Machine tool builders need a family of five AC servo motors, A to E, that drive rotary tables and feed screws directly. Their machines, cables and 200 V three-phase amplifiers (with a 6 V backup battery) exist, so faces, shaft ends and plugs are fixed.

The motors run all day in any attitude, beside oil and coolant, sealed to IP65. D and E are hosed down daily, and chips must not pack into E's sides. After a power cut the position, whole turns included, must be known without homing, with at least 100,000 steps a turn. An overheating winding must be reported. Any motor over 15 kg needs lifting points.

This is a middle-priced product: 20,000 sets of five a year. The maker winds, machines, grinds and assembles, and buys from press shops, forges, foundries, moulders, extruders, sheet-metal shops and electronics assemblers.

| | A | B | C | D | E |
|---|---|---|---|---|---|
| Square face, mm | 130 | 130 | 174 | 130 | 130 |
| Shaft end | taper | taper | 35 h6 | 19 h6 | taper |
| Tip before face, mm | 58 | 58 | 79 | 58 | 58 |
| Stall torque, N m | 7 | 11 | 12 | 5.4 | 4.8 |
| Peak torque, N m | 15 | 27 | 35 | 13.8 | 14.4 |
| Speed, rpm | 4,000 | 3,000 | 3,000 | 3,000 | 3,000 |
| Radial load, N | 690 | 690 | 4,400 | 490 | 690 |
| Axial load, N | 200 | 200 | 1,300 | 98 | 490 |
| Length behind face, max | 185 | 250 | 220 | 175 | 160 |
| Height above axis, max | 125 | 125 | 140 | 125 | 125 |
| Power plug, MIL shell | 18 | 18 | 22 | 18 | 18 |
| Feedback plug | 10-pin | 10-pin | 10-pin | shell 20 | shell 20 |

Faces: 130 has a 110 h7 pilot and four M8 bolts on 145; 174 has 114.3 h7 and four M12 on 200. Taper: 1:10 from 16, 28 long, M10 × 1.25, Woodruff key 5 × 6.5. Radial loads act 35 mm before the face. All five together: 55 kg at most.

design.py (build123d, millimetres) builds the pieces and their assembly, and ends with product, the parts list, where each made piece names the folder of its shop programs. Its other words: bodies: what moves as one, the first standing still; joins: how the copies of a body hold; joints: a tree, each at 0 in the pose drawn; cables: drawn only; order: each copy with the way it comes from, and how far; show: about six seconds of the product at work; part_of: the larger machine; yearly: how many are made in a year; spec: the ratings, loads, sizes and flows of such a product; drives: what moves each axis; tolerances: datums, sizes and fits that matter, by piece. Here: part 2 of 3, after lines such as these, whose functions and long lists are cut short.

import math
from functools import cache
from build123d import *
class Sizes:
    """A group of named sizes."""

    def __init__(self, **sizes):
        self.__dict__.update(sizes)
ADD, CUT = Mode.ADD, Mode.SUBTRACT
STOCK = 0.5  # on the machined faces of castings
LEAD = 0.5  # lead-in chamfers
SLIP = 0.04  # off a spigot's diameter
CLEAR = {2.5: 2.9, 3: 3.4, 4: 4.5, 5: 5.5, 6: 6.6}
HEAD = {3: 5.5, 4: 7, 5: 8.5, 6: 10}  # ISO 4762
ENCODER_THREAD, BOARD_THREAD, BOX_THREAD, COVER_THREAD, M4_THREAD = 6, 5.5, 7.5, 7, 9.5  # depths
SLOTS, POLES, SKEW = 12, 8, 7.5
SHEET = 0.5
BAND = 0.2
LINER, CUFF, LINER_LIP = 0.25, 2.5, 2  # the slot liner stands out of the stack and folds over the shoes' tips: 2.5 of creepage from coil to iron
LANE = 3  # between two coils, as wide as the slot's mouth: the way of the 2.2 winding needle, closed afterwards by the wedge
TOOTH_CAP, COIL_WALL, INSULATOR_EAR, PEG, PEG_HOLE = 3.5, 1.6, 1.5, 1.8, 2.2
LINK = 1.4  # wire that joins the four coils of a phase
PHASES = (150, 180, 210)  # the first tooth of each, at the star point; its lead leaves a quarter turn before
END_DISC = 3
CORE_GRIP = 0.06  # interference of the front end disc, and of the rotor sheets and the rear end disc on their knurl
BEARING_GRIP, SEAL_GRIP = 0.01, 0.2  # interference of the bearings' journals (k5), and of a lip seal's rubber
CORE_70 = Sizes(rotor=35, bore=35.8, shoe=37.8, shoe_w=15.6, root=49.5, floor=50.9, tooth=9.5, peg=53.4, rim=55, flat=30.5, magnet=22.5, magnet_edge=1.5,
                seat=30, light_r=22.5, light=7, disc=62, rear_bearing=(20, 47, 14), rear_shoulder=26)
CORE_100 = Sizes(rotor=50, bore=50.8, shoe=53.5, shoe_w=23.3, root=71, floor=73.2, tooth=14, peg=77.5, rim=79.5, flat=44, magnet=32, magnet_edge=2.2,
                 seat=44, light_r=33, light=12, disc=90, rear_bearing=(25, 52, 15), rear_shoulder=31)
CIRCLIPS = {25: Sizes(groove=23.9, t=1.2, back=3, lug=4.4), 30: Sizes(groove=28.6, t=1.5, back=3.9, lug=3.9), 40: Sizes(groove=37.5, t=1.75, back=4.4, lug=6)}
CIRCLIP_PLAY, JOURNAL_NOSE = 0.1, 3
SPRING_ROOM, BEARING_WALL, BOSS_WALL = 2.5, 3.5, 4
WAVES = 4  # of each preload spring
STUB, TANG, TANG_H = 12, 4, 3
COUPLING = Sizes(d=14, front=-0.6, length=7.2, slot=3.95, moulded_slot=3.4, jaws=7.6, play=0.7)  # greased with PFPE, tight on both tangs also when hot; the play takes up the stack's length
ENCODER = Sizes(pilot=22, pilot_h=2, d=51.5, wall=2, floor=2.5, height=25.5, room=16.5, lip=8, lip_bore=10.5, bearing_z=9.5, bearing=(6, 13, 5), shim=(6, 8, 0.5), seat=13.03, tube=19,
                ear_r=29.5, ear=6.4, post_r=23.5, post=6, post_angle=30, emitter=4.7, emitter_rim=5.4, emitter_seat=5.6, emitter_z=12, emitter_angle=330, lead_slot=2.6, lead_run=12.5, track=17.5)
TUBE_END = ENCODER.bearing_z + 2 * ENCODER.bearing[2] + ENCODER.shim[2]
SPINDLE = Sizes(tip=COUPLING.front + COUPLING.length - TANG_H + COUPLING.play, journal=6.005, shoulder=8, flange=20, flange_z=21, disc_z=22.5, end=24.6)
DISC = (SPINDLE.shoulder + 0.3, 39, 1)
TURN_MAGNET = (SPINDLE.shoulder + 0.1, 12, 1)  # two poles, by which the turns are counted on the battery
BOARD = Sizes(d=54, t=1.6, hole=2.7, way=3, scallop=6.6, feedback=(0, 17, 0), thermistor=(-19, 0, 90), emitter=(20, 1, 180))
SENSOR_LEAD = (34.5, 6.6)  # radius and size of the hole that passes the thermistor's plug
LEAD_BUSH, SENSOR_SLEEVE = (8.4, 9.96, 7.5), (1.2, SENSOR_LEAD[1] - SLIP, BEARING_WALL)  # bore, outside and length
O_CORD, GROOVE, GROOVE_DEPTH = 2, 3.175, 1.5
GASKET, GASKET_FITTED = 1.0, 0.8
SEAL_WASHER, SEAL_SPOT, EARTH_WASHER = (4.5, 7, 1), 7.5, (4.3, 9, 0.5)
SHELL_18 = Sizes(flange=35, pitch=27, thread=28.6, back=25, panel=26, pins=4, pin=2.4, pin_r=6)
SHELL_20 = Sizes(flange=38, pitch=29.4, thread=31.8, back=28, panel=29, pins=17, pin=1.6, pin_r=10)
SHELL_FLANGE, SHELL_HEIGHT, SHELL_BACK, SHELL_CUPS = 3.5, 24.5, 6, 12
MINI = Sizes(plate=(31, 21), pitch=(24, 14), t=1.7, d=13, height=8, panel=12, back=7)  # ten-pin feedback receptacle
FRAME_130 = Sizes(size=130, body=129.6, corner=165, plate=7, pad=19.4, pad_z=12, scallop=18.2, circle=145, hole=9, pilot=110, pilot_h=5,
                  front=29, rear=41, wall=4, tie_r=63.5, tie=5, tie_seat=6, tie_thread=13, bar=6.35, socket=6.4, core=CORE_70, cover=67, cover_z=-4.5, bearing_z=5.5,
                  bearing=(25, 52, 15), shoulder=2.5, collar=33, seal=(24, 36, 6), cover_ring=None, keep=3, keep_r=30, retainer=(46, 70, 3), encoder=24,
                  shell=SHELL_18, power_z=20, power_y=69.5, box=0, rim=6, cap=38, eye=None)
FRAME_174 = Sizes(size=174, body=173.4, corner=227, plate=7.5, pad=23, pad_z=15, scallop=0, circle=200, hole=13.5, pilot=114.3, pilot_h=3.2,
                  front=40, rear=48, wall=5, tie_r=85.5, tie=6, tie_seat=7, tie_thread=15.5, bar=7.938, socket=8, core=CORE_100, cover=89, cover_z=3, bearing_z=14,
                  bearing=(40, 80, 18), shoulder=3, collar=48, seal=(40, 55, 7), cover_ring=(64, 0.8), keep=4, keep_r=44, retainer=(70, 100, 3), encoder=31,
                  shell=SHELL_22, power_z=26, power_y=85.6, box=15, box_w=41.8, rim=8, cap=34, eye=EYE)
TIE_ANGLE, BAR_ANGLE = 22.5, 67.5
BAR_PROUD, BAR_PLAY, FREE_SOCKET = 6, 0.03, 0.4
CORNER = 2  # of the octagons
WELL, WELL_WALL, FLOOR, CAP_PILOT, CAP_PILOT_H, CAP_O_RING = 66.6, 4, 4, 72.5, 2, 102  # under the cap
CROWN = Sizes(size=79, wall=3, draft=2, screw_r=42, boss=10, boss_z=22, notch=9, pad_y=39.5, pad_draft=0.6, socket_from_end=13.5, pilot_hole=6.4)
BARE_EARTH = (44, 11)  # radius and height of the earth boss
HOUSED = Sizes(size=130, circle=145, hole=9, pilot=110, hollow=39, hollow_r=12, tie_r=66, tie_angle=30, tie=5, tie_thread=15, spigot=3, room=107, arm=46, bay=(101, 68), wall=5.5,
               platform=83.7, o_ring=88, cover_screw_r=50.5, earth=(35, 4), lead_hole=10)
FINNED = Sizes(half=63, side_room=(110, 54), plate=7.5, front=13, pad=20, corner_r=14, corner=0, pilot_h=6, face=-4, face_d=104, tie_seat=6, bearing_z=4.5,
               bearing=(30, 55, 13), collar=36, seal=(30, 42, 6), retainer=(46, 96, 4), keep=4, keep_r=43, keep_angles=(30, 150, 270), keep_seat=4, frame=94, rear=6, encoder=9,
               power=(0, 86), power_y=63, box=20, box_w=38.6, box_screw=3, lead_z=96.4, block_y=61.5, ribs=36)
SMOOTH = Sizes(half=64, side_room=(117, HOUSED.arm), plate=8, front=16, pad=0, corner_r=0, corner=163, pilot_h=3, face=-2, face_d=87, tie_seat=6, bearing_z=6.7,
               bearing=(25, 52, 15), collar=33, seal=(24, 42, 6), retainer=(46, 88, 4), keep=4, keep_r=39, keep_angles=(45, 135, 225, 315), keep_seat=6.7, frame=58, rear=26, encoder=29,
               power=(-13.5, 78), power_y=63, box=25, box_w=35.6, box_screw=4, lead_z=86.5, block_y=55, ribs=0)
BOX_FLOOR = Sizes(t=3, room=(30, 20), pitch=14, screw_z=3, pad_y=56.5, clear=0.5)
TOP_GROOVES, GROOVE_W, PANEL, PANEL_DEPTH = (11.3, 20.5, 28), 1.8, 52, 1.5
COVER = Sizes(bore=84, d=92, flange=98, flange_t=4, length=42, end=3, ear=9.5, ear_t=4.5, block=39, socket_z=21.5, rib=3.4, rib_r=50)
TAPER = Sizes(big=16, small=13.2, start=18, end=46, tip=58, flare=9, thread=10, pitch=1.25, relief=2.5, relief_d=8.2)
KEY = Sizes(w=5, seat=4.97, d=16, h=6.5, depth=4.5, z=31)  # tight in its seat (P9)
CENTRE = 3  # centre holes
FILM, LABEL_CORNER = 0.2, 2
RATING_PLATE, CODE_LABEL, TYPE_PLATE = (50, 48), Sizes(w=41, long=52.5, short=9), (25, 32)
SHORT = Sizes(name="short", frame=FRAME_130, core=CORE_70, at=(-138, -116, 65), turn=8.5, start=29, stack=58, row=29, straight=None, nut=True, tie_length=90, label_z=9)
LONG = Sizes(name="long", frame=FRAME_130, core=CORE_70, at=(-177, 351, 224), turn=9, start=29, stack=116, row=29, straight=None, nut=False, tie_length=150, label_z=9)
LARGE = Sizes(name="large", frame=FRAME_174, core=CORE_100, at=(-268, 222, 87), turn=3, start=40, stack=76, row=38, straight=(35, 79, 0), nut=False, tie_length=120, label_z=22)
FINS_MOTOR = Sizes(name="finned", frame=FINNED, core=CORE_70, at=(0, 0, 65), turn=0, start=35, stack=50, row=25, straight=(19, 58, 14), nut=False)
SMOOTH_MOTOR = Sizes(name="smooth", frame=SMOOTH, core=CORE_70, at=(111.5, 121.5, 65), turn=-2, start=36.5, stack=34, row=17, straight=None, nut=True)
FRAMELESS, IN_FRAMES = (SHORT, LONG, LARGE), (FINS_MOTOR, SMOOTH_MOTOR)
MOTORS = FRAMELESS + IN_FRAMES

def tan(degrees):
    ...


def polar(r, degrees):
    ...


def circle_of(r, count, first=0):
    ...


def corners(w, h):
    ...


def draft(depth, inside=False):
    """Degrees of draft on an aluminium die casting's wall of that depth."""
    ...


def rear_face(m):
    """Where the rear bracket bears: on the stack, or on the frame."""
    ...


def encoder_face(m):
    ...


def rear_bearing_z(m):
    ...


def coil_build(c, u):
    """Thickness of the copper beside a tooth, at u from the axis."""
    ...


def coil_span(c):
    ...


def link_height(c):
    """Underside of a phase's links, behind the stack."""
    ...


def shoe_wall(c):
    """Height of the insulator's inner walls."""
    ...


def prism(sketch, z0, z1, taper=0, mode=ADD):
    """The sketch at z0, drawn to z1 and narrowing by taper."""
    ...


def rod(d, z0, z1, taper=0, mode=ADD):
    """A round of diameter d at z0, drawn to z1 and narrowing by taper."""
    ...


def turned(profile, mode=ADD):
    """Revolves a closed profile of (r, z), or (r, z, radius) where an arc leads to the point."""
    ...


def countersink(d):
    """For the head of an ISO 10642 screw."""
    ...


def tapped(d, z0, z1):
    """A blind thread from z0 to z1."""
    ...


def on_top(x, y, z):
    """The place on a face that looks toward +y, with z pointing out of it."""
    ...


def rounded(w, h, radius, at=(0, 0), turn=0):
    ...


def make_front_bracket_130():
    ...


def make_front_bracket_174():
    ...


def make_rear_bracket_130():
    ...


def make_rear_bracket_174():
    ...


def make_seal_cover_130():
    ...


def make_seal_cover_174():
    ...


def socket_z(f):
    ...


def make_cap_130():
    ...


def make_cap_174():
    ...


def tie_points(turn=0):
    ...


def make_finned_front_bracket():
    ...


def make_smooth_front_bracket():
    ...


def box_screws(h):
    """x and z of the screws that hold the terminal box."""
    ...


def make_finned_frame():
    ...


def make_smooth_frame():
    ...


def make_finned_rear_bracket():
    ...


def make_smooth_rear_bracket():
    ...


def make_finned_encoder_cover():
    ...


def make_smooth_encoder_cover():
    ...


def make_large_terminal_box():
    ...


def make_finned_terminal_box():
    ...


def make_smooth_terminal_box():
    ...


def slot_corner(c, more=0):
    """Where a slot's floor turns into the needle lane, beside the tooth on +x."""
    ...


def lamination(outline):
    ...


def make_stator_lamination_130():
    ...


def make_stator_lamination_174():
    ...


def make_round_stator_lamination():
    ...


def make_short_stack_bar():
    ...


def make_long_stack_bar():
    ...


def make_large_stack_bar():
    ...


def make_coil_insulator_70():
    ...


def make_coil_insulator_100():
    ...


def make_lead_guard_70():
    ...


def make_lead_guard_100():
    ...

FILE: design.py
def slot_liner(c, length):
    """Lines the slot that lies 15 degrees past +x."""
    half = lambda t: [(c.shoe - LINER_LIP, c.shoe_w / 2 + t), (c.shoe + t, c.shoe_w / 2 + t), (c.shoe + t, c.tooth / 2 + t), (c.root - t, c.tooth / 2 + t),
                      slot_corner(c, -t), polar(c.floor - t, 180 / SLOTS)]
    with BuildPart() as liner:
        with BuildSketch(Plane.XY.offset(-CUFF)):
            Polygon(*(half(0) + half(LINER)[::-1]), align=None)
        extrude(amount=length + 2 * CUFF)
        mirror(about=Plane.XZ.rotated((0, 0, 180 / SLOTS)))
    return liner.part


def slot_wedge(c, length):
    """A folded strip, pushed down the needle lane on +x: its back shuts the slot's mouth, and its legs part the two phases."""
    back, tip = c.shoe, c.floor - LINER - 0.2
    with BuildPart() as wedge:
        with BuildSketch(Plane.XY.offset(-TOOTH_CAP - 2)):
            with Locations(((back + tip) / 2, 0)):
                Rectangle(tip - back, LANE)
                with Locations((LINER, 0)):
                    Rectangle(tip - back, LANE - 2 * LINER, mode=CUT)
        extrude(amount=length + 2 * (TOOTH_CAP + 2))
    return wedge.part


def link_radii(c):
    u0, u1 = coil_span(c)
    return u0 + 1.2, u1 - 1.2


def phase_winding(c, stack):
    """Four tooth coils in series, the first on +x; z = 0 is the stack's front end."""
    hole_w, hole_h = c.tooth + 2 * LINER + 0.1, stack + 2 * TOOTH_CAP
    inner, outer = link_radii(c)
    top = stack + link_height(c)
    with BuildPart() as coil:
        for u in coil_span(c):
            with BuildSketch(Plane.YZ.offset(u)):
                with Locations((0, stack / 2)):
                    RectangleRounded(hole_w + 2 * coil_build(c, u), hole_h + 2 * coil_build(c, u), coil_build(c, u) + TOOTH_CAP - CUFF)
        loft(ruled=True)
        with BuildSketch(Plane.YZ):
            with Locations((0, stack / 2)):
                RectangleRounded(hole_w, hole_h, TOOTH_CAP - CUFF)
        extrude(amount=c.rim, mode=CUT)
        with Locations((inner, 0), (outer, 0)):
            rod(LINK - 0.2, stack + TOOTH_CAP + 1, top + LINK - 0.1)
    with BuildSketch() as link:
        with BuildLine(mode=Mode.PRIVATE) as way:
            ThreePointArc((outer, 0), polar((inner + outer) / 2, 45), (0, inner))
        SlotArc(way.wire(), LINK)
    with BuildPart() as phase:
        with PolarLocations(0, 4):
            add(coil.part)
        with PolarLocations(0, 3, angular_range=270):
            prism(link.sketch, top, top + LINK)
        with Locations((inner, 0), (0, -outer)):
            rod(LINK, top, top + LINK + 2.4)
    return phase.part


# ---------------------------------------------------------------- rotor

@cache
def rotor_outline(c):
    """A flat for each magnet, a nose between two flats, and lightening holes."""
    with BuildSketch() as outline:
        RegularPolygon(c.flat, POLES, major_radius=False, rotation=180 / POLES)
        with PolarLocations(c.flat / math.cos(math.pi / POLES) - 0.3, POLES, 180 / POLES):
            Circle(1.2)
        with PolarLocations(c.light_r, POLES):
            Circle(c.light / 2, mode=CUT)
        Circle(c.seat / 2, mode=CUT)
    return outline.sketch


def make_rotor_lamination_70():
    return lamination(rotor_outline(CORE_70))


def make_rotor_lamination_100():
    return lamination(rotor_outline(CORE_100))


def magnet(c, length):
    half, edge = c.magnet / 2, c.flat + c.magnet_edge
    with BuildPart() as loaf:
        with BuildSketch():
            with BuildLine():
                Polyline((edge, half), (c.flat, half), (c.flat, -half), (edge, -half))
                ThreePointArc((edge, -half), (c.rotor, 0), (edge, half))
            make_face()
        extrude(amount=length)
    return loaf.part


def ring(bore, outside, width):
    with BuildPart() as part:
        rod(outside, 0, width)
        rod(bore, 0, width, mode=CUT)
    return part.part


def magnet_band(m):
    return ring(2 * m.core.rotor, 2 * (m.core.rotor + BAND), m.stack)


def end_disc_profile(c):
    r, bore = c.disc / 2, c.seat / 2
    return [(bore + LEAD, 0), (r, 0), (r, END_DISC - LEAD), (r - LEAD, END_DISC), (bore + LEAD, END_DISC), (bore, END_DISC - LEAD), (bore, LEAD)]


def end_disc(c):
    with BuildPart() as disc:
        turned(end_disc_profile(c))
    return disc.part


def make_rotor_end_disc_70():
    return end_disc(CORE_70)


def make_rotor_end_disc_100():
    return end_disc(CORE_100)


def seal_z(m):
    return m.frame.cover_z if m in FRAMELESS else m.frame.face


def journal_radius(bearing):
    return (bearing[0] + BEARING_GRIP) / 2


def land_radius(f):
    """The lip seal's land, over which the front bearing slips."""
    return min(f.seal[0], f.bearing[0] - 0.1) / 2


def shaft_front(m):
    """The profile from the tip to the collar, as (r, z) or (r, z, radius)."""
    f = m.frame
    journal, shoulder, land, collar = journal_radius(f.bearing), f.bearing_z + f.bearing[2], land_radius(f), f.collar / 2
    if m.straight:
        d, tip, step = m.straight
        end = [(d / 2 - 1, -tip), (d / 2, 1 - tip), (d / 2, -step - 0.6), (d / 2 + 0.6, -step, 0.6), (land - 1, -step), (land, 1.7 - step)]
    else:
        t, foot = TAPER, seal_z(m) - 1
        rise = land - t.big / 2
        end = [(t.thread / 2 - 1, -t.tip), (t.thread / 2, 1 - t.tip), (t.thread / 2, -t.end - t.relief - 0.9), (t.relief_d / 2, -t.end - t.relief), (t.relief_d / 2, -t.end),
               (t.small / 2, -t.end), (t.big / 2, -t.start), (t.big / 2, foot - round(math.sqrt(rise * (2 * t.flare - rise)), 2)), (land, foot, t.flare)]
    return end + [(land, f.bearing_z - JOURNAL_NOSE - 1), (journal, f.bearing_z - JOURNAL_NOSE), (journal, shoulder), (collar, shoulder), (collar, m.start - END_DISC)]


def shaft_rear(m):
    """The profile from the collar to the tang."""
    seat, journal, shoulder = (m.core.seat + CORE_GRIP) / 2, journal_radius(m.core.rear_bearing), m.core.rear_shoulder / 2
    core_end, z = m.start + m.stack + END_DISC + 0.5, rear_bearing_z(m)
    past, end = z + m.core.rear_bearing[2] + 1, encoder_face(m) + COUPLING.front + TANG_H - COUPLING.play
    return [(seat, m.start - END_DISC), (seat, core_end - LEAD), (seat - LEAD, core_end), (shoulder, core_end), (shoulder, z), (journal, z), (journal, past - 1),
            (journal - LEAD, past), (STUB / 2, past), (STUB / 2, end - LEAD), (STUB / 2 - LEAD, end)]


def tang_cut(z0, z1, turn=0):
    with Locations(Rot(0, 0, turn)):
        with Locations(*[(0, way * (TANG / 2 + STUB / 2), (z0 + z1) / 2) for way in (-1, 1)]):
            Box(2 * STUB, STUB, abs(z1 - z0), mode=CUT)


def key_place():
    """Centre of the Woodruff key's circle, on the -x side of the taper."""
    surface = TAPER.big / 2 - (KEY.z - TAPER.start) / 20
    return Pos(-(surface - KEY.depth + KEY.d / 2), 0, -KEY.z) * Rot(90, 0, 0)


def circlip_groove(f):
    """Diameter, front flank and rear flank."""
    clip = CIRCLIPS[f.bearing[0]]
    return clip.groove, f.bearing_z - clip.t, f.bearing_z + CIRCLIP_PLAY


def shaft(m):
    profile = shaft_front(m) + shaft_rear(m)
    tip, end = profile[0][1], profile[-1][1]
    with BuildPart() as part:
        turned([(0, tip)] + profile + [(0, end)])
        groove, z0, z1 = circlip_groove(m.frame)
        turned([(groove / 2, z0), (m.frame.collar / 2, z0), (m.frame.collar / 2, z1), (groove / 2, z1)], CUT)
        tang_cut(end - TANG_H, end)
        for z, way in ((tip, 1), (end, -1)):
            turned([(0, z), (CENTRE / 2, z), (0, z + way * CENTRE / 2 / tan(30))], CUT)
        if not m.straight:
            with Locations(key_place()):
                Cylinder(KEY.d / 2, KEY.seat, mode=CUT)
    return part.part


def make_short_shaft():
    return shaft(SHORT)


def make_long_shaft():
    return shaft(LONG)


def make_large_shaft():
    return shaft(LARGE)


def make_finned_shaft():
    return shaft(FINS_MOTOR)


def make_smooth_shaft():
    return shaft(SMOOTH_MOTOR)


def keep_points(f):
    """The screws that draw the retainer against the front bearing."""
    return [polar(f.keep_r, angle) for angle in getattr(f, "keep_angles", (45, 135, 225, 315))]


def retainer(f):
    """Screwed on from behind in the frameless types, tapped for screws from the front in the housed ones."""
    t = f.retainer[2]
    with BuildPart() as plate:
        add(ring(*f.retainer))
        with Locations(*keep_points(f)):
            if f in (FRAME_130, FRAME_174):
                rod(CLEAR[f.keep], 0, t, mode=CUT)
                rod(countersink(f.keep), t, t - 0.62 * f.keep, 45, CUT)
            else:
                rod(f.keep, 0, t, mode=CUT)
    return plate.part


def make_bearing_retainer_130():
    return retainer(FRAME_130)


def make_bearing_retainer_174():
    return retainer(FRAME_174)


def make_finned_bearing_retainer():
    return retainer(FINNED)


def make_smooth_bearing_retainer():
    return retainer(SMOOTH)


# ---------------------------------------------------------------- encoder

def board_points():
    return circle_of(ENCODER.post_r, 3, ENCODER.post_angle)


def emitter_point():
    return polar(ENCODER.track, ENCODER.emitter_angle)


def emitter_place():
    """x points outward, and the lead leaves toward -y."""
    return Rot(0, 0, ENCODER.emitter_angle) * Pos(ENCODER.track, 0)


def lamp_lead_way():
    """Where the emitter's lead rises past the disc, into a notch in the board's rim."""
    return tuple((emitter_place() * Pos(0, -ENCODER.lead_run)).position)[:2]


@cache
def encoder_base_casting():
    """z = 0 bears on the rear bracket."""
    e, tube_end, r = ENCODER, TUBE_END, ENCODER.d / 2
    top, slope = e.height + STOCK, (e.height - e.floor) * tan(draft(e.height, True))
    with BuildPart() as casting:
        turned([(e.room / 2 + 0.4, -e.pilot_h), (e.pilot / 2 + STOCK, -e.pilot_h), (e.pilot / 2 + STOCK + 0.2, -STOCK), (r + 0.5, -STOCK), (r, top), (r - e.wall + 0.3, top),
                (r - e.wall + 0.3 - slope, e.floor + 1), (r - e.wall - 0.7 - slope, e.floor), (e.room / 2 + 3.8, e.floor), (e.room / 2 + 2.8, e.floor + 1), (e.room / 2 + 2.5, e.lip + 1),
                (e.tube / 2, e.lip + 2.5), (e.tube / 2 - 0.6, tube_end), (e.bearing[1] / 2 - 0.3, tube_end), (e.bearing[1] / 2 - 0.8, e.bearing_z + STOCK), (e.lip_bore / 2 - 0.3, e.bearing_z + STOCK),
                (e.lip_bore / 2 - 0.5, e.lip), (e.room / 2 - 0.2, e.lip)])
        with Locations(*circle_of(e.ear_r - 1.5, 4, 45)):
            rod(e.ear + 3, -STOCK, e.floor + 0.5, 3)
        with Locations(*board_points()):
            rod(e.post + 1, -STOCK, top, 1.9)
        with Locations(emitter_place()):  # the emitter's boss, slotted for its tab and its leads
            boss, taper = e.emitter_z + 2.5, draft(e.emitter_z - 2, True)
            prism(rounded(16, e.emitter_seat + 5.6, 2, (-1.5, 0)), e.floor - 1, boss, taper)
            rod(e.emitter, boss, e.floor + 2, taper, CUT)
            prism(rounded(e.lead_slot + 0.6, 9, 0.8, (0, -3.5)), boss, e.floor + 2.5, taper, CUT)
    return casting.part


def encoder_face_cut():
    r = (ENCODER.pilot - SLIP) / 2
    return [(r - LEAD, -ENCODER.pilot_h - 1), (r - LEAD, -ENCODER.pilot_h), (r, LEAD - ENCODER.pilot_h), (r, 0), (ENCODER.d, 0), (ENCODER.d, -ENCODER.pilot_h - 1)]


def make_encoder_base():
    e, tube_end, seat = ENCODER, TUBE_END, ENCODER.seat / 2
    with BuildPart() as base:
        add(encoder_base_casting())
        turned(encoder_face_cut(), CUT)
        rod(2 * e.d, e.height, e.height + 2, mode=CUT)
        turned([(0, e.lip - 1), (e.lip_bore / 2, e.lip - 1), (e.lip_bore / 2, e.bearing_z), (seat, e.bearing_z), (seat, tube_end - 0.3), (seat + 0.3, tube_end), (0, tube_end)], CUT)
        with Locations(*circle_of(e.ear_r, 4, 45)):
            rod(CLEAR[3], 0, e.floor + 1, mode=CUT)
        with Locations(*board_points()):
            tapped(2.5, e.height, e.height - BOARD_THREAD)
        with Locations(emitter_point()):
            rod(e.emitter_seat, e.emitter_z, e.emitter_z + 3, mode=CUT)
    return base.part


def spindle_profile():
    s, journal, seat = SPINDLE, SPINDLE.journal / 2, TUBE_END
    return [(journal - LEAD, s.tip), (journal, s.tip + LEAD), (journal, seat), (s.shoulder / 2, seat), (s.shoulder / 2, s.flange_z), (s.flange / 2, s.flange_z),
            (s.flange / 2, s.disc_z), (s.shoulder / 2, s.disc_z), (s.shoulder / 2, s.end - 0.3), (s.shoulder / 2 - 0.3, s.end)]


def make_encoder_spindle():
    with BuildPart() as spindle:
        turned([(0, SPINDLE.tip)] + spindle_profile() + [(0, SPINDLE.end)])
        tang_cut(SPINDLE.tip, SPINDLE.tip + TANG_H, 90)
    return spindle.part


def coupling_disc(slot):
    """The floating disc of a cross-slide coupling: a pair of jaws on each side, with lead-ins."""
    c, mouth = COUPLING, TANG / 2 + 0.4
    flare = mouth - slot / 2
    with BuildPart() as disc:
        for end in (0, c.length):
            rod(c.d, c.length / 2, end, 1)
        for side in (Plane.YZ, Plane((0, 0, c.length), (1, 0, 0), (0, 1, 0))):
            with BuildSketch(side):
                Polygon((-c.d, 0), (c.d, 0), (c.d, TANG_H), (-c.d, TANG_H), align=None)
                for way in (-1, 1):
                    jaw = [(mouth, 0), (c.jaws / 2 - 0.1, 0), (c.jaws / 2, TANG_H), (slot / 2, TANG_H), (slot / 2, flare)]
                    Polygon(*[(way * x, y) for x, y in jaw][::way], align=None, mode=CUT)
            extrude(amount=c.d, both=True, mode=CUT)
    return disc.part


def make_encoder_coupling():
    return coupling_disc(COUPLING.slot)


def make_encoder_board():
    with BuildPart() as board:
        with BuildSketch():
            Circle(BOARD.d / 2)
            with Locations(*board_points()):
                Circle(BOARD.hole / 2, mode=CUT)
            SlotCenterPoint(Vector(lamp_lead_way()) * 1.5, lamp_lead_way(), BOARD.way, mode=CUT)
            with Locations(*circle_of(ENCODER.ear_r, 4, 45)):
                Circle(BOARD.scallop / 2, mode=CUT)
        extrude(amount=BOARD.t)
    return board.part


# ---------------------------------------------------------------- labels

def label(size):
    with BuildPart() as film:
        extrude(rounded(*size, LABEL_CORNER), FILM)
    return film.part


def make_rating_plate():
    return label(RATING_PLATE)


def make_type_plate():
    return label(TYPE_PLATE)


def make_code_label():
    """It lies on z = 0 from x = 0 back, and wraps round the stack's corner."""
    with BuildPart() as film:
        with BuildSketch(Plane.XZ):
            with BuildLine():
                faces = []
                for lift in (0, FILM):
                    bend = Vector(polar(CORNER + lift, 45)) + Vector(0, -CORNER)
                    tip = bend + Vector(polar(CODE_LABEL.short, -45))
                    Line((-CODE_LABEL.long, lift), (0, lift))
                    RadiusArc((0, lift), bend, CORNER + lift)
                    Line(bend, tip)
                    faces.append(tip)
                Line(*faces)
                Line((-CODE_LABEL.long, 0), (-CODE_LABEL.long, FILM))
            make_face()
        extrude(amount=CODE_LABEL.w / 2, both=True)
    return film.part


# ---------------------------------------------------------------- bought parts

def screw(name):
    """A standard screw by its name; the origin is under the head, or on top of a countersunk one, and the shank points to -z."""
    kind, size = name.split()
    d, length = map(float, size.lstrip("M").split("x"))
    with BuildPart() as part:
        rod(d, 0, -length)
        if kind == "ISO4762":
            rod(HEAD[d], 0, d)
            with BuildSketch(Plane.XY.offset(d)):
                RegularPolygon({3: 2.5, 4: 3, 5: 4, 6: 5}[d] / 2, 6, major_radius=False)
            extrude(amount=-0.55 * d, mode=CUT)
        elif kind == "ISO10642":
            rod(2.24 * d, 0, -0.62 * d, 45)
            with BuildSketch():
                RegularPolygon({3: 2, 4: 2.5}[d] / 2, 6, major_radius=False)
            extrude(amount=-0.44 * d, mode=CUT)
        else:
            across, high = {2.2: (4.2, 1.8), 2.5: (5, 2.1), 3: (5.6, 2.4), 4: (8, 3.1)}[d]
            turned([(0, 0), (across / 2, 0), (across / 2, 0.45 * high), (0.3 * across, high), (0, high)])
            with Locations((0, 0, high)):
                for turn in (0, 90):
                    Box(0.55 * across, 0.12 * across, 1.1 * high, rotation=(0, 0, turn), mode=CUT)
    return part.part


def shaft_nut():
    with BuildPart() as nut:
        with BuildSketch():
            RegularPolygon(8, 6, major_radius=False)
        extrude(amount=8.4)
        turned([(5, 0), (7.6, 0), (9.3, 1), (9.3, 7.4), (7.6, 8.4), (5, 8.4)], Mode.INTERSECT)
    return nut.part


def woodruff_key():
    with BuildPart() as key:
        Cylinder(KEY.d / 2, KEY.w)
        with Locations((KEY.d / 2 - KEY.h - KEY.d / 2, 0, 0)):
            Box(KEY.d, KEY.d, KEY.w, mode=CUT)
    return key.part


def circlip(size):
    clip = CIRCLIPS[size]
    r = clip.groove / 2
    with BuildPart() as part:
        with BuildSketch():
            with Locations((-clip.back / 4, 0)):
                Circle(r + 0.75 * clip.back)
            with Locations(*[polar(r + clip.lug / 2 - 0.2, side * 14) for side in (-1, 1)]):
                Circle(clip.lug / 2 + 0.2)
                Circle(1, mode=CUT)
            Circle(r, mode=CUT)
            with Locations((r, 0)):
                Rectangle(4 * clip.lug, 3, mode=CUT)
        extrude(amount=clip.t)
    return part.part


def inner_ring(bore, outside, width):
    section = (outside - bore) / 2
    with BuildPart() as part:
        add(ring(bore, bore + 0.6 * section, width))
        with Locations((0, 0, width / 2)):
            Torus((bore + outside) / 4, 0.29 * section)
    return part.part


def outer_ring(bore, outside, width):
    """With its raceway and both seals."""
    section = (outside - bore) / 2
    land, lip, r, skin = outside / 2 - 0.3 * section, bore / 2 + 0.3 * section + 0.2, outside / 2, 0.06 * width
    with BuildPart() as part:
        turned([(lip, 0), (r, 0), (r, width), (lip, width), (lip, width - skin), (land, width - skin), (land, skin), (lip, skin)])
        with Locations((0, 0, width / 2)):
            Torus((bore + outside) / 4, 0.29 * section + 0.02, mode=CUT)
    return part.part


def lip_seal(bore, outside, width):
    """z = 0 is its closed back. Its lip is drawn a little inside the shaft's land."""
    a, b = bore / 2 - 0.15, (outside + SEAL_GRIP) / 2
    with BuildPart() as seal:
        turned([(a + 1.5, 0), (b, 0), (b, width), (b - 1.4, width), (b - 1.4, 1.4), (a + 2.6, 1.4), (a + 2.2, width - 1), (a + 0.8, width - 1), (a, width - 2), (a + 1.2, 1.4)])
    return seal.part


def wave_spring(outside, room=SPRING_ROOM, t=0.5, wide=3.5):
    """Drawn a tenth into both its seats."""
    r, high, pitch = outside / 2 - t, room + 0.2, 180 / WAVES
    with BuildPart() as spring:
        for k in range(2 * WAVES):
            z0, z1 = (0, high - t)[::1 if k % 2 else -1]
            with BuildSketch(Plane.XZ.rotated((0, 0, pitch * k)).offset(-r)) as side:
                w = r * (tan(pitch / 2) + 0.04)
                Polygon((-w, z0), (-0.6 * w, z0), (0.6 * w, z1), (w, z1), (w, z1 + t), (0.6 * w, z1 + t), (-0.6 * w, z0 + t), (-w, z0 + t), align=None)
            extrude(side.sketch, r / 3, both=True)
        add(ring(2 * (r - wide), 2 * r, high), mode=Mode.INTERSECT)
    return spring.part


def o_ring(bore):
    with BuildPart() as part:
        Torus((bore + O_CORD) / 2, O_CORD / 2)
    return part.part


def receptacle(shell):
    """z = 0 is the underside of the flange."""
    pins = circle_of(shell.pin_r, 4, 45) if shell.pins == 4 else circle_of(shell.pin_r, 11, 270) + circle_of(shell.pin_r / 2, 5, 270) + [(0, 0)]
    r = shell.thread / 2
    with BuildPart() as part:
        extrude(rounded(shell.flange, shell.flange, 3), SHELL_FLANGE)
        with GridLocations(shell.pitch, shell.pitch, 2, 2):
            rod(3.3, 0, SHELL_FLANGE, mode=CUT)
        turned([(0, -SHELL_BACK), (shell.back / 2, -SHELL_BACK), (shell.back / 2, 1), (r - 0.8, 1), (r - 0.8, 7), (r, 7.8), (r, SHELL_HEIGHT - 3), (r - 0.8, SHELL_HEIGHT - 2.2),
                (r - 0.8, SHELL_HEIGHT), (r - 2.2, SHELL_HEIGHT), (r - 2.2, 9), (0, 9)])
        with Locations((0, r - 2.4, 15)):
            Box(2.4, 1.6, 14)
        with Locations(*pins):
            rod(shell.pin, -SHELL_CUPS, SHELL_HEIGHT - 3)
    return part.part


def mini_receptacle():
    with BuildPart() as part:
        extrude(rounded(*MINI.plate, 2.5), MINI.t)
        with GridLocations(*MINI.pitch, 2, 2):
            rod(2.5, 0, MINI.t, mode=CUT)
        rod(MINI.d, 0, MINI.height)
        rod(MINI.panel - 0.6, 0, -MINI.back)
        rod(MINI.d - 2.4, MINI.t + 1, MINI.height, mode=CUT)
        with Locations(*circle_of(3.5, 8), (-1.1, 0), (1.1, 0)):
            rod(0.8, MINI.t, MINI.height - 1.5)
    return part.part


def gasket(size, pitch, hole):
    with BuildPart() as part:
        with BuildSketch():
            RectangleRounded(*size, 2.5)
            Circle(hole / 2, mode=CUT)
            with GridLocations(*pitch, 2, 2):
                Circle(1.7 if hole > MINI.panel else 1.3, mode=CUT)
        extrude(amount=GASKET)
    return part.part


def shell_gasket(shell):
    return gasket((shell.flange, shell.flange), (shell.pitch, shell.pitch), shell.panel)


def earth_lug():
    with BuildPart() as lug:
        rod(8, 0, 0.8)
        with Locations((0, 6, 0.4)):
            Box(3.4, 8, 0.8)
        with Locations((0, 8.5, 1.6)):
            Box(3.4, 5, 3.2)
        rod(4.3, 0, 0.8, mode=CUT)
    return lug.part


def emitter():
    with BuildPart() as lamp:
        r, rim = ENCODER.emitter / 2, ENCODER.emitter_rim / 2
        turned([(0, 0), (rim, 0), (rim, 0.4), (r, 0.4), (r, 7), (1.2, 8.5, -2), (0, 8.6)])
    return lamp.part


def thermistor():
    with BuildPart() as bead:
        Box(3, 8, 2, align=(Align.CENTER, Align.CENTER, Align.MIN))
    return bead.part


def plug(ways):
    """A JST GH socket with its keyed plug; the lead leaves toward +y."""
    with BuildPart() as part:
        Box(3.25 + 1.25 * ways, 4.1, 4.25, align=(Align.CENTER, Align.CENTER, Align.MIN))
        with Locations((0, 2.6, 2.3)):
            Box(2.5 + 1.25 * ways, 1.8, 3.4)
    return part.part


# ---------------------------------------------------------------- where each copy lies, what holds it, and when it goes in

layout, joins, order, cables, bodies, drives, named = {}, [], [], [], {"frame": []}, [], {}
FRONT, REAR, TOP, SIDE = (0, 0, -1), (0, 0, 1), (0, 1, 0), (1, 0, 0)
BEARINGS = {"6205": (25, 52, 15), "6204": (20, 47, 14), "6006": (30, 55, 13), "6208": (40, 80, 18), "686": (6, 13, 5)}
FROM_FRONT = Rot(180, 0, 0)
# Screws in metal are set with thread lock, which also seals those whose holes open into the motor: receptacle and box screws.
# The shield screws pass through the bracket, and have a bonded seal under the head.
# Flange sealant closes the metal joints: brackets to stack or frame, and each terminal box on its machined underside. Varnish and paint close the stack.
SCREWS = {
    "Short tie bolt": "ISO4762 M5x90",
    "Long tie bolt": "ISO4762 M5x150",
    "Large tie bolt": "ISO4762 M6x120",
    "Frame screw": "ISO4762 M5x20",
    "Finned rear screw": "ISO4762 M5x16",
    "Smooth rear screw": "ISO4762 M5x35",
    "Retainer screw 130": "ISO10642 M3x10",
    "Retainer screw 174": "ISO10642 M4x10",
    "Shield screw": "ISO4762 M4x20",
    "Cap screw": "ISO4762 M4x30",
    "Cover screw": "ISO4762 M4x10",
    "Receptacle screw": "ISO4762 M3x10",
    "Large box screw": "ISO4762 M3x25",
    "Finned box screw": "ISO7045 M3x30",
    "Smooth box screw": "ISO4762 M4x12",
    "Bright receptacle screw": "ISO7045 M3x10",
    "Feedback screw": "TAPPING 2.2x8",
    "Earth screw": "ISO7045 M4x8",
    "Encoder screw": "ISO4762 M3x8",
    "Board screw": "ISO7045 M2.5x6",
}


@cache
def motor_place(m):
    pose = Plane((0, 0, 0), (1, 0, 0), (0, 0, -1)) if m is LONG else Plane((0, 0, 0), (0, -1, 0), (-1, 0, 0))
    settle = math.degrees(math.atan((HOUSED.size / 2 - m.frame.half) / rear_face(m))) if m in IN_FRAMES else 0
    return Pos(m.at) * Rot(0, 0, m.turn) * pose.location * Rot(settle, 0, 0)


def point(m, at):
    return [round(v, 3) for v in (motor_place(m) * Pos(at)).position]


def direction(m, way):
    return [round(v, 6) for v in (Location((0, 0, 0), motor_place(m).orientation) * Pos(Vector(way).normalized())).position]


def fit(m, piece, *places, turns=False):
    """Places copies of a piece in a motor, and gives their names."""
    there = layout.setdefault(piece, [])
    names = [f"{piece}-{len(there) + k + 1}" for k in range(len(places))]
    there += [motor_place(m) * place for place in places]
    if turns:
        bodies.setdefault(f"{m.name} rotor", []).extend(names)
    return names


def put(m, names, way, travel):
    return {"put": names, "from": direction(m, way), "travel": travel}


def aside(m, name, steps, way, travel):
    return [{"group": f"{m.name} {name}", "steps": steps}, put(m, [f"@{m.name} {name}"], way, travel)]


def join(how, names, to):
    joins.extend([name, to, how] for name in names)


def at_z(z, points=((0, 0),), turn=Rot(0, 0, 0)):
    return [Pos(x, y, z) * turn for x, y in points]


def on_flange(place, lift, pitch):
    return [place * Pos(x, y, lift) for x, y in corners(*pitch)]


def bearing(m, sizes, z):
    number = next(n for n, s in BEARINGS.items() if s == sizes)
    return fit(m, f"Bearing {number} inner ring", *at_z(z), turns=True) + fit(m, f"Bearing {number} outer ring", *at_z(z))


def size_name(m):
    return 2 * m.core.rotor


def stator_steps(m):
    f, c, title = m.frame, m.core, m.name.capitalize()
    sheets = [Pos(0, 0, m.start + k * SHEET) for k in range(round(m.stack / SHEET))]
    if m in FRAMELESS:
        first = fit(m, f"{title} stack bar", *at_z(m.start - BAR_PROUD, circle_of(f.tie_r, 4, BAR_ANGLE)))
        stack = fit(m, f"Stator lamination {f.size}", *sheets)
        joins.extend([a, b, "weld"] for a, b in zip(stack, stack[1:]))
        join("weld", first, stack[0])
    else:  # the sheets go into the heated frame as one packet on a mandrel; they are listed singly
        first = fit(m, f"{title} frame", *at_z(f.front))
        stack = fit(m, "Round stator lamination", *sheets)
        join("press", stack, first[0])
    liners = fit(m, f"Slot liner {m.stack}", *[Pos(0, 0, m.start) * Rot(0, 0, k * 360 / SLOTS) for k in range(SLOTS)])
    wedges = fit(m, f"Slot wedge {m.stack}", *[Pos(0, 0, m.start) * Rot(0, 0, (k + 0.5) * 360 / SLOTS) for k in range(SLOTS)])
    guard = fit(m, f"Lead guard {size_name(m)}", *at_z(m.start + m.stack + shoe_wall(c)))
    ends = fit(m, f"Coil insulator {size_name(m)}", Pos(0, 0, m.start) * FROM_FRONT, Pos(0, 0, m.start + m.stack))
    phases = fit(m, f"Phase coils {m.stack}", *[Pos(0, 0, m.start) * Rot(0, 0, angle) for angle in PHASES])
    middle = sum(coil_span(c)) / 2
    sensor = fit(m, "Thermistor", Rot(0, 0, PHASES[0]) * Pos(middle, 0, m.start + m.stack + TOOTH_CAP + coil_build(c, middle)) * Rot(0, -180 / SLOTS, 0))
    join("glue", sensor, phases[0]), join("glue", guard, ends[1])
    joins.extend([wedge, phases[(k + 1) % 3], "glue"] for k, wedge in enumerate(wedges))  # by the winding's varnish
    named[m.name, "stack"], named[m.name, "phases"], named[m.name, "frame"] = stack, phases, first[0]
    return [{"put": first}, *[put(m, [sheet], REAR, m.stack + 30) for sheet in stack], put(m, liners, REAR, m.stack + 30), put(m, ends[:1], FRONT, 30), put(m, ends[1:], REAR, 30),
            *[{"put": [phase], "in_place": "wound"} for phase in phases], put(m, wedges, FRONT, m.stack + 50), put(m, sensor, REAR, 20), put(m, guard, REAR, 30)]


def rotor_steps(m):
    c, title, reach = m.core, m.name.capitalize(), m.stack + 50
    spindle = fit(m, f"{title} shaft", Pos(0, 0, 0), turns=True)
    skew = lambda z: Pos(0, 0, m.start + z) * Rot(0, 0, SKEW * (z >= m.stack / 2))
    # the sheets are bonded into a packet for each magnet row, and pressed on as such; they are listed singly
    core = fit(m, f"Rotor lamination {size_name(m)}", *[skew(k * SHEET) for k in range(round(m.stack / SHEET))], turns=True)
    discs = fit(m, f"Rotor end disc {size_name(m)}", Pos(0, 0, m.start) * FROM_FRONT, Pos(0, 0, m.start + m.stack), turns=True)
    join("press", core + discs, spindle[0])
    steps = [{"put": spindle}, *[put(m, [name], REAR, reach) for name in discs[:1] + core + discs[1:]]]
    for z in range(0, m.stack, m.row):
        row = fit(m, f"Magnet {m.row}", *[skew(z) * Rot(0, 0, k * 360 / POLES) for k in range(POLES)], turns=True)
        join("glue", row, core[round((z + m.row / 2) / SHEET)])
        steps += [put(m, [name], (*polar(1, skew(z).orientation.Z + k * 360 / POLES), 0), 10) for k, name in enumerate(row)]
    band = fit(m, f"Magnet band {m.stack}", *at_z(m.start), turns=True)
    join("tie", band, row[0])
    rear = bearing(m, c.rear_bearing, rear_bearing_z(m))
    join("press", rear[:1], spindle[0])
    named[m.name, "shaft"], named[m.name, "magnet"] = spindle[0], row[0]
    return steps + [{"put": band, "in_place": "wound"}, put(m, rear, REAR, 30)]

def earth_place(m):
    if m in FRAMELESS:
        return Pos(BARE_EARTH[0], 0, rear_face(m) + m.frame.rear - FLOOR - BARE_EARTH[1]) * Rot(0, 180, 0)
    return Pos(HOUSED.earth[0], 0, encoder_face(m) - BEARING_WALL - HOUSED.earth[1]) * Rot(0, 180, 0)


def rear_bracket_steps(m):
    outside = m.core.rear_bearing[1]
    bracket = fit(m, f"Rear bracket {m.frame.size}" if m in FRAMELESS else f"{m.name.capitalize()} rear bracket", *at_z(rear_face(m)))
    spring = fit(m, f"Wave spring {outside}", *at_z(encoder_face(m) - BEARING_WALL - SPRING_ROOM - 0.1))
    lug, washer = fit(m, "Earth lug", earth_place(m)), fit(m, "Earth washer", earth_place(m) * Pos(0, 0, 0.8))
    earth = fit(m, "Earth screw", earth_place(m) * Pos(0, 0, 0.8 + EARTH_WASHER[2]))
    named[m.name, "rear"] = bracket[0]
    return [{"put": bracket}, put(m, lug, FRONT, 40), put(m, washer, FRONT, 40), put(m, earth, FRONT, 40), put(m, spring, FRONT, 40)]


def encoder_steps(m):
    e, z = ENCODER, encoder_face(m)
    base, lamp = fit(m, "Encoder base", *at_z(z)), fit(m, "Encoder emitter", *at_z(z + e.emitter_z, [emitter_point()]))
    spindle, disc = fit(m, "Encoder spindle", *at_z(z), turns=True), fit(m, "Code disc", *at_z(z + SPINDLE.disc_z), turns=True)
    front, rear = (bearing(m, e.bearing, z + start) for start in (e.bearing_z, TUBE_END - e.bearing[2]))
    # a shim parts the inner rings; the spring pushes the outer rings apart while their glue sets, which takes out the play
    between = z + e.bearing_z + e.bearing[2]
    shim, spring = fit(m, "Encoder shim", *at_z(between), turns=True), fit(m, "Wave spring 13", *at_z(between - 0.1))
    counter = fit(m, "Turn counter magnet", *at_z(z + SPINDLE.disc_z + DISC[2]), turns=True)
    board, top = fit(m, "Encoder board", *at_z(z + e.height)), z + e.height + BOARD.t
    on_board = lambda x, y, turn: Pos(x, y, top) * Rot(0, 0, turn)
    plugs = fit(m, "Feedback plug", on_board(*BOARD.feedback)) + fit(m, "Thermistor plug", on_board(*BOARD.thermistor)) + fit(m, "Emitter plug", on_board(*BOARD.emitter))
    join("glue", lamp, base[0]), join("glue", disc + counter, spindle[0]), join("solder", plugs, board[0])
    join("press", [front[0], rear[0]], spindle[0]), join("glue", [front[1], rear[1]], base[0])
    return [{"put": base}, put(m, lamp, REAR, 30),
            *aside(m, "spindle", [{"put": spindle}, *[put(m, names, FRONT, 25) for names in (rear, shim, spring, front)], put(m, disc, REAR, 10), put(m, counter, REAR, 10)], REAR, 30),
            *aside(m, "board", [{"put": board}, put(m, plugs, REAR, 10)], REAR, 10), put(m, fit(m, "Board screw", *at_z(top, board_points())), REAR, 15)]


def receptacle_steps(m, place, piece, shell, screws):
    """Gasket, receptacle and four screws on a machined seat."""
    sink = (GASKET_FITTED - GASKET) / 2
    if shell is MINI:
        seal, lift, pitch = "Feedback gasket", GASKET_FITTED + MINI.t, MINI.pitch
    else:
        seal, lift, pitch = f"Receptacle gasket {shell.flange}", GASKET_FITTED + SHELL_FLANGE, (shell.pitch, shell.pitch)
    return [put(m, fit(m, seal, place * Pos(0, 0, sink)), TOP, 10), put(m, fit(m, piece, place * Pos(0, 0, GASKET_FITTED)), TOP, 20),
            put(m, fit(m, screws, *on_flange(place, lift, pitch)), TOP, 45)]


def power_seat(m):
    """x, y and z of the face that the power receptacle's gasket lies on."""
    f = m.frame
    x, z = (0, rear_face(m) + f.power_z) if m in FRAMELESS else f.power
    return x, f.power_y + f.box, z


def power_steps(m):
    f, (x, y, z), shell, steps = m.frame, power_seat(m), getattr(m.frame, "shell", SHELL_18), []
    if m in IN_FRAMES:
        bush = fit(m, "Box floor grommet" if f is SMOOTH else "Power lead grommet", on_top(x, f.power_y - LEAD_BUSH[2], f.lead_z))
        join("glue", bush, named[m.name, "frame" if f.lead_z < rear_face(m) else "rear"])
        steps = [put(m, bush, TOP, 15)]
    if f.box:  # the box stands on bare metal, which earths it
        steps.append(put(m, fit(m, f"{m.name.capitalize()} terminal box", on_top(x, f.power_y, z)), TOP, 20))
    if f is SMOOTH:
        steps.append(put(m, fit(m, "Smooth box screw", *[on_top(u, f.power_y + BOX_FLOOR.t, w) for u, w in box_screws(f)]), TOP, 40))
    piece, screws = {SHORT: ("Power receptacle 18", "Receptacle screw"), LONG: ("Power receptacle 18", "Receptacle screw"), LARGE: ("Power receptacle 22", "Large box screw"),
                     FINS_MOTOR: ("Finned power receptacle", "Finned box screw"), SMOOTH_MOTOR: ("Smooth power receptacle", "Bright receptacle screw")}[m]
    return steps + receptacle_steps(m, on_top(x, y, z), piece, shell, screws)


def closing_steps(m):
    f, z, title = m.frame, rear_face(m) + m.frame.rear, m.name.capitalize()
    seal = fit(m, f"O-ring {CAP_O_RING if m in FRAMELESS else HOUSED.o_ring}", *at_z(z - GROOVE_DEPTH / 2))
    if m in FRAMELESS:
        lid = [{"put": fit(m, f"Cap {f.size}", *at_z(z))}, *receptacle_steps(m, on_top(0, CROWN.pad_y, z + socket_z(f)), "Feedback receptacle", MINI, "Feedback screw")]
        points = circle_of(CROWN.screw_r, 4, 45)  # inside the O-ring, so each screw has a seal of its own
        screws = [fit(m, "Cap screw seal", *at_z(z + CROWN.boss_z, points)), fit(m, "Cap screw", *at_z(z + CROWN.boss_z + SEAL_WASHER[2], points))]
    else:
        lid = [{"put": fit(m, f"{title} encoder cover", *at_z(z))},
               *receptacle_steps(m, on_top(0, f.block_y, z + COVER.socket_z), f"{title} feedback receptacle", SHELL_20, "Bright receptacle screw")]
        screws = [fit(m, "Cover screw", *at_z(z + COVER.ear_t, circle_of(HOUSED.cover_screw_r, 4, 45)))]
    return [put(m, seal, REAR, 45), *aside(m, "lid", lid, REAR, 50), *[put(m, names, REAR, 50) for names in screws]]


def label_steps(m):
    f, stack = m.frame, named[m.name, "stack"]
    if m in IN_FRAMES:
        way, place = (TOP, on_top(0, f.half, 39)) if m is FINS_MOTOR else (SIDE, Plane((f.half - PANEL_DEPTH, 0, 49), TOP, SIDE).location)
        plate = fit(m, "Type plate", place)
        join("glue", plate, named[m.name, "frame"])
        return [put(m, plate, way, 10)]
    plate = fit(m, "Rating plate", on_top(0, f.body / 2, rear_face(m) - 6 - RATING_PLATE[1] / 2))
    code = fit(m, "Code label", Plane((f.body / 2, (f.body / 2 - CORNER) * tan(22.5), m.label_z + CODE_LABEL.w / 2), TOP, SIDE).location)
    join("glue", plate, stack[-round(20 / SHEET)]), join("glue", code, stack[round(10 / SHEET)])
    return [put(m, plate, TOP, 10), put(m, code, SIDE, 10)]


def front_end_steps(m):
    """The bearing is clamped in the open bracket; the shaft is pressed through it, against a sleeve on the inner ring; circlip and seal follow."""
    f, title, rotor = m.frame, m.name.capitalize(), rotor_steps(m)
    bracket = named[m.name, "flange"] = fit(m, f"Front bracket {f.size}" if m in FRAMELESS else f"{title} front bracket", Pos(0, 0, 0))
    seal = fit(m, "Lip seal {}x{}".format(*f.seal), *at_z(seal_z(m) + f.seal[2], turn=FROM_FRONT))  # its lip faces out, against oil and coolant
    front, back = bearing(m, f.bearing, f.bearing_z), f.bearing_z + f.bearing[2]
    plate = fit(m, f"Bearing retainer {f.size}" if m in FRAMELESS else f"{title} bearing retainer", *at_z(back))
    join("press", front[:1], named[m.name, "shaft"])
    if m in FRAMELESS:
        cover = fit(m, "Bright seal cover" if m is LONG else f"Seal cover {f.size}", *at_z(f.cover_z))
        join("press", seal, cover[0]), join("glue", cover, bracket[0])  # by retaining compound
        keep = [put(m, fit(m, f"Retainer screw {f.size}", *at_z(back + f.retainer[2], keep_points(f))), REAR, 30)]
        sealing = aside(m, "seal", [{"put": cover}, put(m, seal, FRONT, 15)], FRONT, 100)
    else:
        join("press", seal, bracket[0])
        keep = [put(m, fit(m, piece, *at_z(z, keep_points(f), FROM_FRONT)), FRONT, 40) for piece, z in (("Shield screw seal", f.keep_seat), ("Shield screw", f.keep_seat - SEAL_WASHER[2]))]
        sealing = [put(m, seal, FRONT, 70)]
    clip = fit(m, f"Circlip {f.bearing[0]}", *at_z(circlip_groove(f)[1]), turns=True)
    return [{"put": bracket}, put(m, front, REAR, 40), put(m, plate, REAR, 20), *keep, *aside(m, "rotor", rotor, REAR, 130), put(m, clip, FRONT, 100), *sealing]


def motor_steps(m):
    f, title, z, steps = m.frame, m.name.capitalize(), encoder_face(m), front_end_steps(m)
    if m in FRAMELESS:
        bolts = [put(m, fit(m, f"{title} tie bolt", *at_z(f.tie_seat, circle_of(f.tie_r, 4, TIE_ANGLE), FROM_FRONT)), FRONT, m.tie_length + 10)]
    else:
        bolts = [put(m, fit(m, "Frame screw", *at_z(f.tie_seat, tie_points(), FROM_FRONT)), FRONT, 30),
                 put(m, fit(m, f"{title} rear screw", *at_z(rear_face(m) + f.rear, tie_points())), REAR, 45)]
    # A fixture holds the shaft between centres and guides the stator over the magnets. Leads and plug are fed out through their holes
    # before the rear bracket goes home; the split grommet then closes round the thermistor's lead
    steps += [*aside(m, "stator", stator_steps(m), REAR, m.stack + 80), *aside(m, "rear end", rear_bracket_steps(m), REAR, 50), *bolts, *power_steps(m)]
    sleeve = fit(m, "Thermistor lead grommet", Pos(-SENSOR_LEAD[0], 0, z - BEARING_WALL))
    join("glue", sleeve, named[m.name, "rear"])
    steps += [put(m, sleeve, REAR, 25), put(m, fit(m, "Encoder coupling", *at_z(z + COUPLING.front), turns=True), REAR, 30), *aside(m, "encoder", encoder_steps(m), REAR, 35),
              put(m, fit(m, "Encoder screw", *at_z(z + ENCODER.floor + 0.5, circle_of(ENCODER.ear_r, 4, 45))), REAR, 40), *closing_steps(m), *label_steps(m)]
    if not m.straight:
        key = fit(m, "Woodruff key", key_place(), turns=True)
        join("press", key, named[m.name, "shaft"])
        steps.append(put(m, key, (-1, 0, 0), 12))
    if m.nut:
        steps.append(put(m, fit(m, "Shaft washer", Pos(0, 0, -TAPER.end) * FROM_FRONT, turns=True), FRONT, 15))
        steps.append(put(m, fit(m, "Shaft nut", Pos(0, 0, -TAPER.end - TAPER.relief) * FROM_FRONT, turns=True), FRONT, 15))
    return steps


for motor in MOTORS:
    order += [{"group": f"{motor.name} motor", "steps": motor_steps(motor)}, {"put": [f"@{motor.name} motor"], "from": [0, 0, 1], "travel": 300}]


# Rails and inputs. The amplifier, with its fuses, current limit, safe-torque-off and the stop button, stands in the machine's cabinet; the leads end at the receptacles.
#   200 V three-phase from the amplifier: pins A, B, C, by PTFE leads U, V, W (1 mm2; large motor 2.5) to the three phases, joined in star
#     A at stall and at peak: short 10.3 and 23, long 12.1 and 31, large 12.6 and 38, finned 6.2 and 16, smooth 5.8 and 19
#   protective earth: pin D, by the green lead to its own screw in the rear bracket, and on through the bare joint faces and the bolts
#   5 V, 0.1 A from the amplifier, 6 V from its back-up battery, and the RS-485 pair: feedback receptacle, by the six-core lead to J1 of the encoder board
#   4.7 V from the 5 V alone, 30 mA: opto chip; the emitter by J3; the thermistor, which trips the amplifier at 130 C, by J2
#   3.3 V, 45 mA: controller, bus driver and turn counter; from the battery only while the 5 V is gone, which otherwise holds its switch open
#   on the battery the bus driver is shut down and the controller sleeps between counts: 30 uA, seven years from 2 Ah
#   none of the five has a brake or a fan
PHASE_COLOURS, EARTH_COLOUR = ("red plastic", "white plastic", "black plastic"), "#58a82e plastic"
POWER_LEAD, LARGE_LEAD, FEEDBACK_LEAD, THIN_LEAD = 1.8, 2.6, 2.2, 1
BEND = 3.4  # radius of a lead's bends, in diameters
# Service loops of U, V, W and earth: 25 of slack lifts the receptacle clear for soldering, and then lies behind the coils, where the lead guard keeps it from the rotor.
# A bend is x, y, and z behind the stack; at y = rise the lead turns up to its pin
LOOPS = {
    FRAME_130: Sizes(earth_run=14, rise=(57, 56, 55, 58),
        bends=(((15, 36, 15), (-1, 28, 18), (-2, 39, 17)), ((4, 43, 17), (10, 36, 23), (2, 42, 31)),
               ((-20, 39, 21), (-14, 37, 33), (-6, 41, 32)), ((43, 44, 36), (16, 37, 32), (4, 42, 24)))),
    FRAME_174: Sizes(earth_run=16, rise=(88, 86, 81, 75),
        bends=(((19, 48, 20), (8, 43, 22), (5, 55, 21)), ((1, 67, 19), (1, 55, 22), (-5, 56, 41)),
               ((-18, 49, 18), (-8, 48, 19), (-2, 60, 18)), ((60, 47, 27), (48, 58, 41), (27, 72, 37)))),
    FINNED: Sizes(earth_run=17, rise=(55, 58, 51, 61),
        bends=(((23, 38, 14), (3, 30, 15), (3, 45, 17)), ((-6, 34, 21), (-21, 48, 17), (-1, 52, 15)),
               ((0, 55, 10), (-18, 28, 18), (-29, 41, 19)), ((34, 26, 17), (14, 34, 20), (2, 29, 27)))),
    SMOOTH: Sizes(earth_run=31, rise=(39, 53, 52, 60),
        bends=(((23, 45, 13), (17, 51, 9), (10, 47, 19)), ((0, 47, 16), (3, 44, 27), (-13, 37, 19)),
               ((-22, 58, 20), (-15, 34, 26), (-24, 35, 9)), ((19, 32, 22), (-7, 41, 19), (-13, 49, 21)))),
}


def lead(m, d, finish, *way):
    """A cable along straights between those points, with a bend at each."""
    way = [Vector(p) for p in way]
    stations = [(way[0], way[1] - way[0])]
    for a, b, c in zip(way, way[1:], way[2:]):
        before, after = (b - a).normalized(), (c - b).normalized()
        reach = BEND * d * tan(before.get_angle(after) / 2)
        stations += [(b - before * reach, before), (b + after * reach, after)]
    stations.append((way[-1], way[-1] - way[-2]))
    cables.append({"d": d, "finish": finish, "through": [["frame", point(m, p), direction(m, t)] for p, t in stations]})


def power_leads(m):
    f, (x, y, z), (inner, outer) = m.frame, power_seat(m), link_radii(m.core)
    d, end, loops = LARGE_LEAD if m is LARGE else POWER_LEAD, m.start + m.stack, LOOPS[f]
    level, lug = end + link_height(m.core) + LINK + 1.6, (earth_place(m) * Pos(0, 11, 1.6)).position
    half, cup = getattr(f, "shell", SHELL_18).pin_r / math.sqrt(2), y + GASKET_FITTED - SHELL_CUPS
    heads = [[(*polar(outer, angle - 90), level)] for angle in PHASES] + [[lug, (lug.X, loops.earth_run, lug.Z)]]
    if m in FRAMELESS:
        tails = [[(side * half, cup, z + row * half)] for side, row in ((1, -1), (-1, 1), (-1, -1), (1, 1))]
    else:  # side by side through the grommet, into the terminal box
        pitch = POWER_LEAD + 0.2
        near = lambda side: [(x + 1.5 * side * pitch, cup - 6, f.lead_z), (x + side * half, cup, z + half)]
        far = lambda side: [(x + 0.5 * side * pitch, cup - 3, f.lead_z), (x + side * half, cup - 0.2, z - half)]
        tails = [near(1), far(-1), near(-1), far(1)]
    for finish, head, bends, rise, tail in zip((*PHASE_COLOURS, EARTH_COLOUR), heads, loops.bends, loops.rise, tails):
        lead(m, d, finish, *head, *[(u, v, end + w) for u, v, w in bends], (tail[0][0], rise, tail[0][2]), *tail)
    for a, b in zip(PHASES, PHASES[1:]):
        lead(m, LINK, "copper", (*polar(inner, a), level), (*polar(inner + 1.4, (a + b) / 2), level), (*polar(inner, b), level))


def signal_leads(m):
    c, f, z = m.core, m.frame, encoder_face(m)
    level, middle = z + ENCODER.height + BOARD.t + 2.3, sum(coil_span(c)) / 2
    mouth = lambda x, y, turn: (Pos(x, y, level) * Rot(0, 0, turn) * Pos(0, 3.5)).position
    bead, across = m.start + m.stack + TOOTH_CAP + coil_build(c, middle) + 2, m.start + m.stack + link_height(c) + 6
    lead(m, THIN_LEAD, "blue plastic", (*polar(middle - 0.5, PHASES[0]), bead), (*polar(middle - 0.5, PHASES[0]), across), (-SENSOR_LEAD[0], 0, across),
         (-SENSOR_LEAD[0], 0, level), mouth(*BOARD.thermistor))
    foot, way, socket = z + ENCODER.emitter_z, lamp_lead_way(), mouth(*BOARD.emitter)
    lead(m, THIN_LEAD, "yellow plastic", (*emitter_point(), foot), (*emitter_point(), foot - 5), (*way, foot - 5), (*way, level), socket - Vector(0, 5), socket)
    lid, over = rear_face(m) + f.rear, level + 3.6
    if m in FRAMELESS:
        end = [(0, -12, lid + socket_z(f)), (0, CROWN.pad_y + GASKET_FITTED - MINI.back, lid + socket_z(f))]
    else:
        end = [(0, -12, over), (0, 29, over), (0, f.block_y + GASKET_FITTED - SHELL_CUPS, lid + COVER.socket_z + SHELL_20.pin_r)]
    # a loop of slack lets the cap be lifted and unplugged
    lead(m, FEEDBACK_LEAD, "grey plastic", mouth(*BOARD.feedback), (0, 31, level), (-23, 24, over), (-23, -12, over), *end)


for motor in MOTORS:
    power_leads(motor)
    signal_leads(motor)


def copies(piece, shape):
    return [place * shape for place in layout[piece]]


if __name__ == "__main__":
    assembly = Compound(children=[
        *copies("Front bracket 130", make_front_bracket_130()),  # Front bracket 130
        *copies("Front bracket 174", make_front_bracket_174()),  # Front bracket 174
        *copies("Finned front bracket", make_finned_front_bracket()),  # Finned front bracket
        *copies("Smooth front bracket", make_smooth_front_bracket()),  # Smooth front bracket
        *copies("Rear bracket 130", make_rear_bracket_130()),  # Rear bracket 130
        *copies("Rear bracket 174", make_rear_bracket_174()),  # Rear bracket 174
        *copies("Finned rear bracket", make_finned_rear_bracket()),  # Finned rear bracket
        *copies("Smooth rear bracket", make_smooth_rear_bracket()),  # Smooth rear bracket
        *copies("Finned frame", make_finned_frame()),  # Finned frame
        *copies("Smooth frame", make_smooth_frame()),  # Smooth frame
        *copies("Finned encoder cover", make_finned_encoder_cover()),  # Finned encoder cover
        *copies("Smooth encoder cover", make_smooth_encoder_cover()),  # Smooth encoder cover
        *copies("Large terminal box", make_large_terminal_box()),  # Large terminal box
        *copies("Finned terminal box", make_finned_terminal_box()),  # Finned terminal box
        *copies("Smooth terminal box", make_smooth_terminal_box()),  # Smooth terminal box
        *copies("Cap 130", make_cap_130()),  # Cap 130
        *copies("Cap 174", make_cap_174()),  # Cap 174
        *copies("Seal cover 130", make_seal_cover_130()),  # Seal cover 130
        *copies("Seal cover 174", make_seal_cover_174()),  # Seal cover 174
        *copies("Stator lamination 130", make_stator_lamination_130()),  # Stator lamination 130
        *copies("Stator lamination 174", make_stator_lamination_174()),  # Stator lamination 174
        *copies("Round stator lamination", make_round_stator_lamination()),  # Round stator lamination
        *copies("Short stack bar", make_short_stack_bar()),  # Short stack bar
        *copies("Long stack bar", make_long_stack_bar()),  # Long stack bar
        *copies("Large stack bar", make_large_stack_bar()),  # Large stack bar
        *copies("Coil insulator 70", make_coil_insulator_70()),  # Coil insulator 70
        *copies("Coil insulator 100", make_coil_insulator_100()),  # Coil insulator 100
        *copies("Lead guard 70", make_lead_guard_70()),  # Lead guard 70
        *copies("Lead guard 100", make_lead_guard_100()),  # Lead guard 100
        *copies("Rotor lamination 70", make_rotor_lamination_70()),  # Rotor lamination 70
        *copies("Rotor lamination 100", make_rotor_lamination_100()),  # Rotor lamination 100
        *copies("Rotor end disc 70", make_rotor_end_disc_70()),  # Rotor end disc 70
        *copies("Rotor end disc 100", make_rotor_end_disc_100()),  # Rotor end disc 100
        *copies("Short shaft", make_short_shaft()),  # Short shaft
        *copies("Long shaft", make_long_shaft()),  # Long shaft
        *copies("Large shaft", make_large_shaft()),  # Large shaft
        *copies("Finned shaft", make_finned_shaft()),  # Finned shaft
        *copies("Smooth shaft", make_smooth_shaft()),  # Smooth shaft
        *copies("Bearing retainer 130", make_bearing_retainer_130()),  # Bearing retainer 130
        *copies("Bearing retainer 174", make_bearing_retainer_174()),  # Bearing retainer 174
        *copies("Finned bearing retainer", make_finned_bearing_retainer()),  # Finned bearing retainer
        *copies("Smooth bearing retainer", make_smooth_bearing_retainer()),  # Smooth bearing retainer
        *copies("Encoder base", make_encoder_base()),  # Encoder base
        *copies("Encoder spindle", make_encoder_spindle()),  # Encoder spindle
        *copies("Turn counter magnet", ring(*TURN_MAGNET)),  # Turn counter magnet
        *copies("Code disc", ring(*DISC)),  # Code disc
        *copies("Encoder coupling", make_encoder_coupling()),  # Encoder coupling
        *copies("Encoder board", make_encoder_board()),  # Encoder board
        *copies("Rating plate", make_rating_plate()),  # Rating plate
        *copies("Code label", make_code_label()),  # Code label
        *copies("Type plate", make_type_plate()),  # Type plate
        *copies("Bright seal cover", make_seal_cover_130()),  # Bright seal cover
        *copies("Phase coils 58", phase_winding(SHORT.core, SHORT.stack)),  # Phase coils 58
        *copies("Slot liner 58", slot_liner(SHORT.core, SHORT.stack)),  # Slot liner 58
        *copies("Slot wedge 58", slot_wedge(SHORT.core, SHORT.stack)),  # Slot wedge 58
        *copies("Magnet band 58", magnet_band(SHORT)),  # Magnet band 58
        *copies("Magnet 29", magnet(SHORT.core, SHORT.row)),  # Magnet 29
        *copies("Phase coils 116", phase_winding(LONG.core, LONG.stack)),  # Phase coils 116
        *copies("Slot liner 116", slot_liner(LONG.core, LONG.stack)),  # Slot liner 116
        *copies("Slot wedge 116", slot_wedge(LONG.core, LONG.stack)),  # Slot wedge 116
        *copies("Magnet band 116", magnet_band(LONG)),  # Magnet band 116
        *copies("Phase coils 76", phase_winding(LARGE.core, LARGE.stack)),  # Phase coils 76
        *copies("Slot liner 76", slot_liner(LARGE.core, LARGE.stack)),  # Slot liner 76
        *copies("Slot wedge 76", slot_wedge(LARGE.core, LARGE.stack)),  # Slot wedge 76
        *copies("Magnet band 76", magnet_band(LARGE)),  # Magnet band 76
        *copies("Magnet 38", magnet(LARGE.core, LARGE.row)),  # Magnet 38
        *copies("Phase coils 50", phase_winding(FINS_MOTOR.core, FINS_MOTOR.stack)),  # Phase coils 50
        *copies("Slot liner 50", slot_liner(FINS_MOTOR.core, FINS_MOTOR.stack)),  # Slot liner 50
        *copies("Slot wedge 50", slot_wedge(FINS_MOTOR.core, FINS_MOTOR.stack)),  # Slot wedge 50
        *copies("Magnet band 50", magnet_band(FINS_MOTOR)),  # Magnet band 50
        *copies("Magnet 25", magnet(FINS_MOTOR.core, FINS_MOTOR.row)),  # Magnet 25
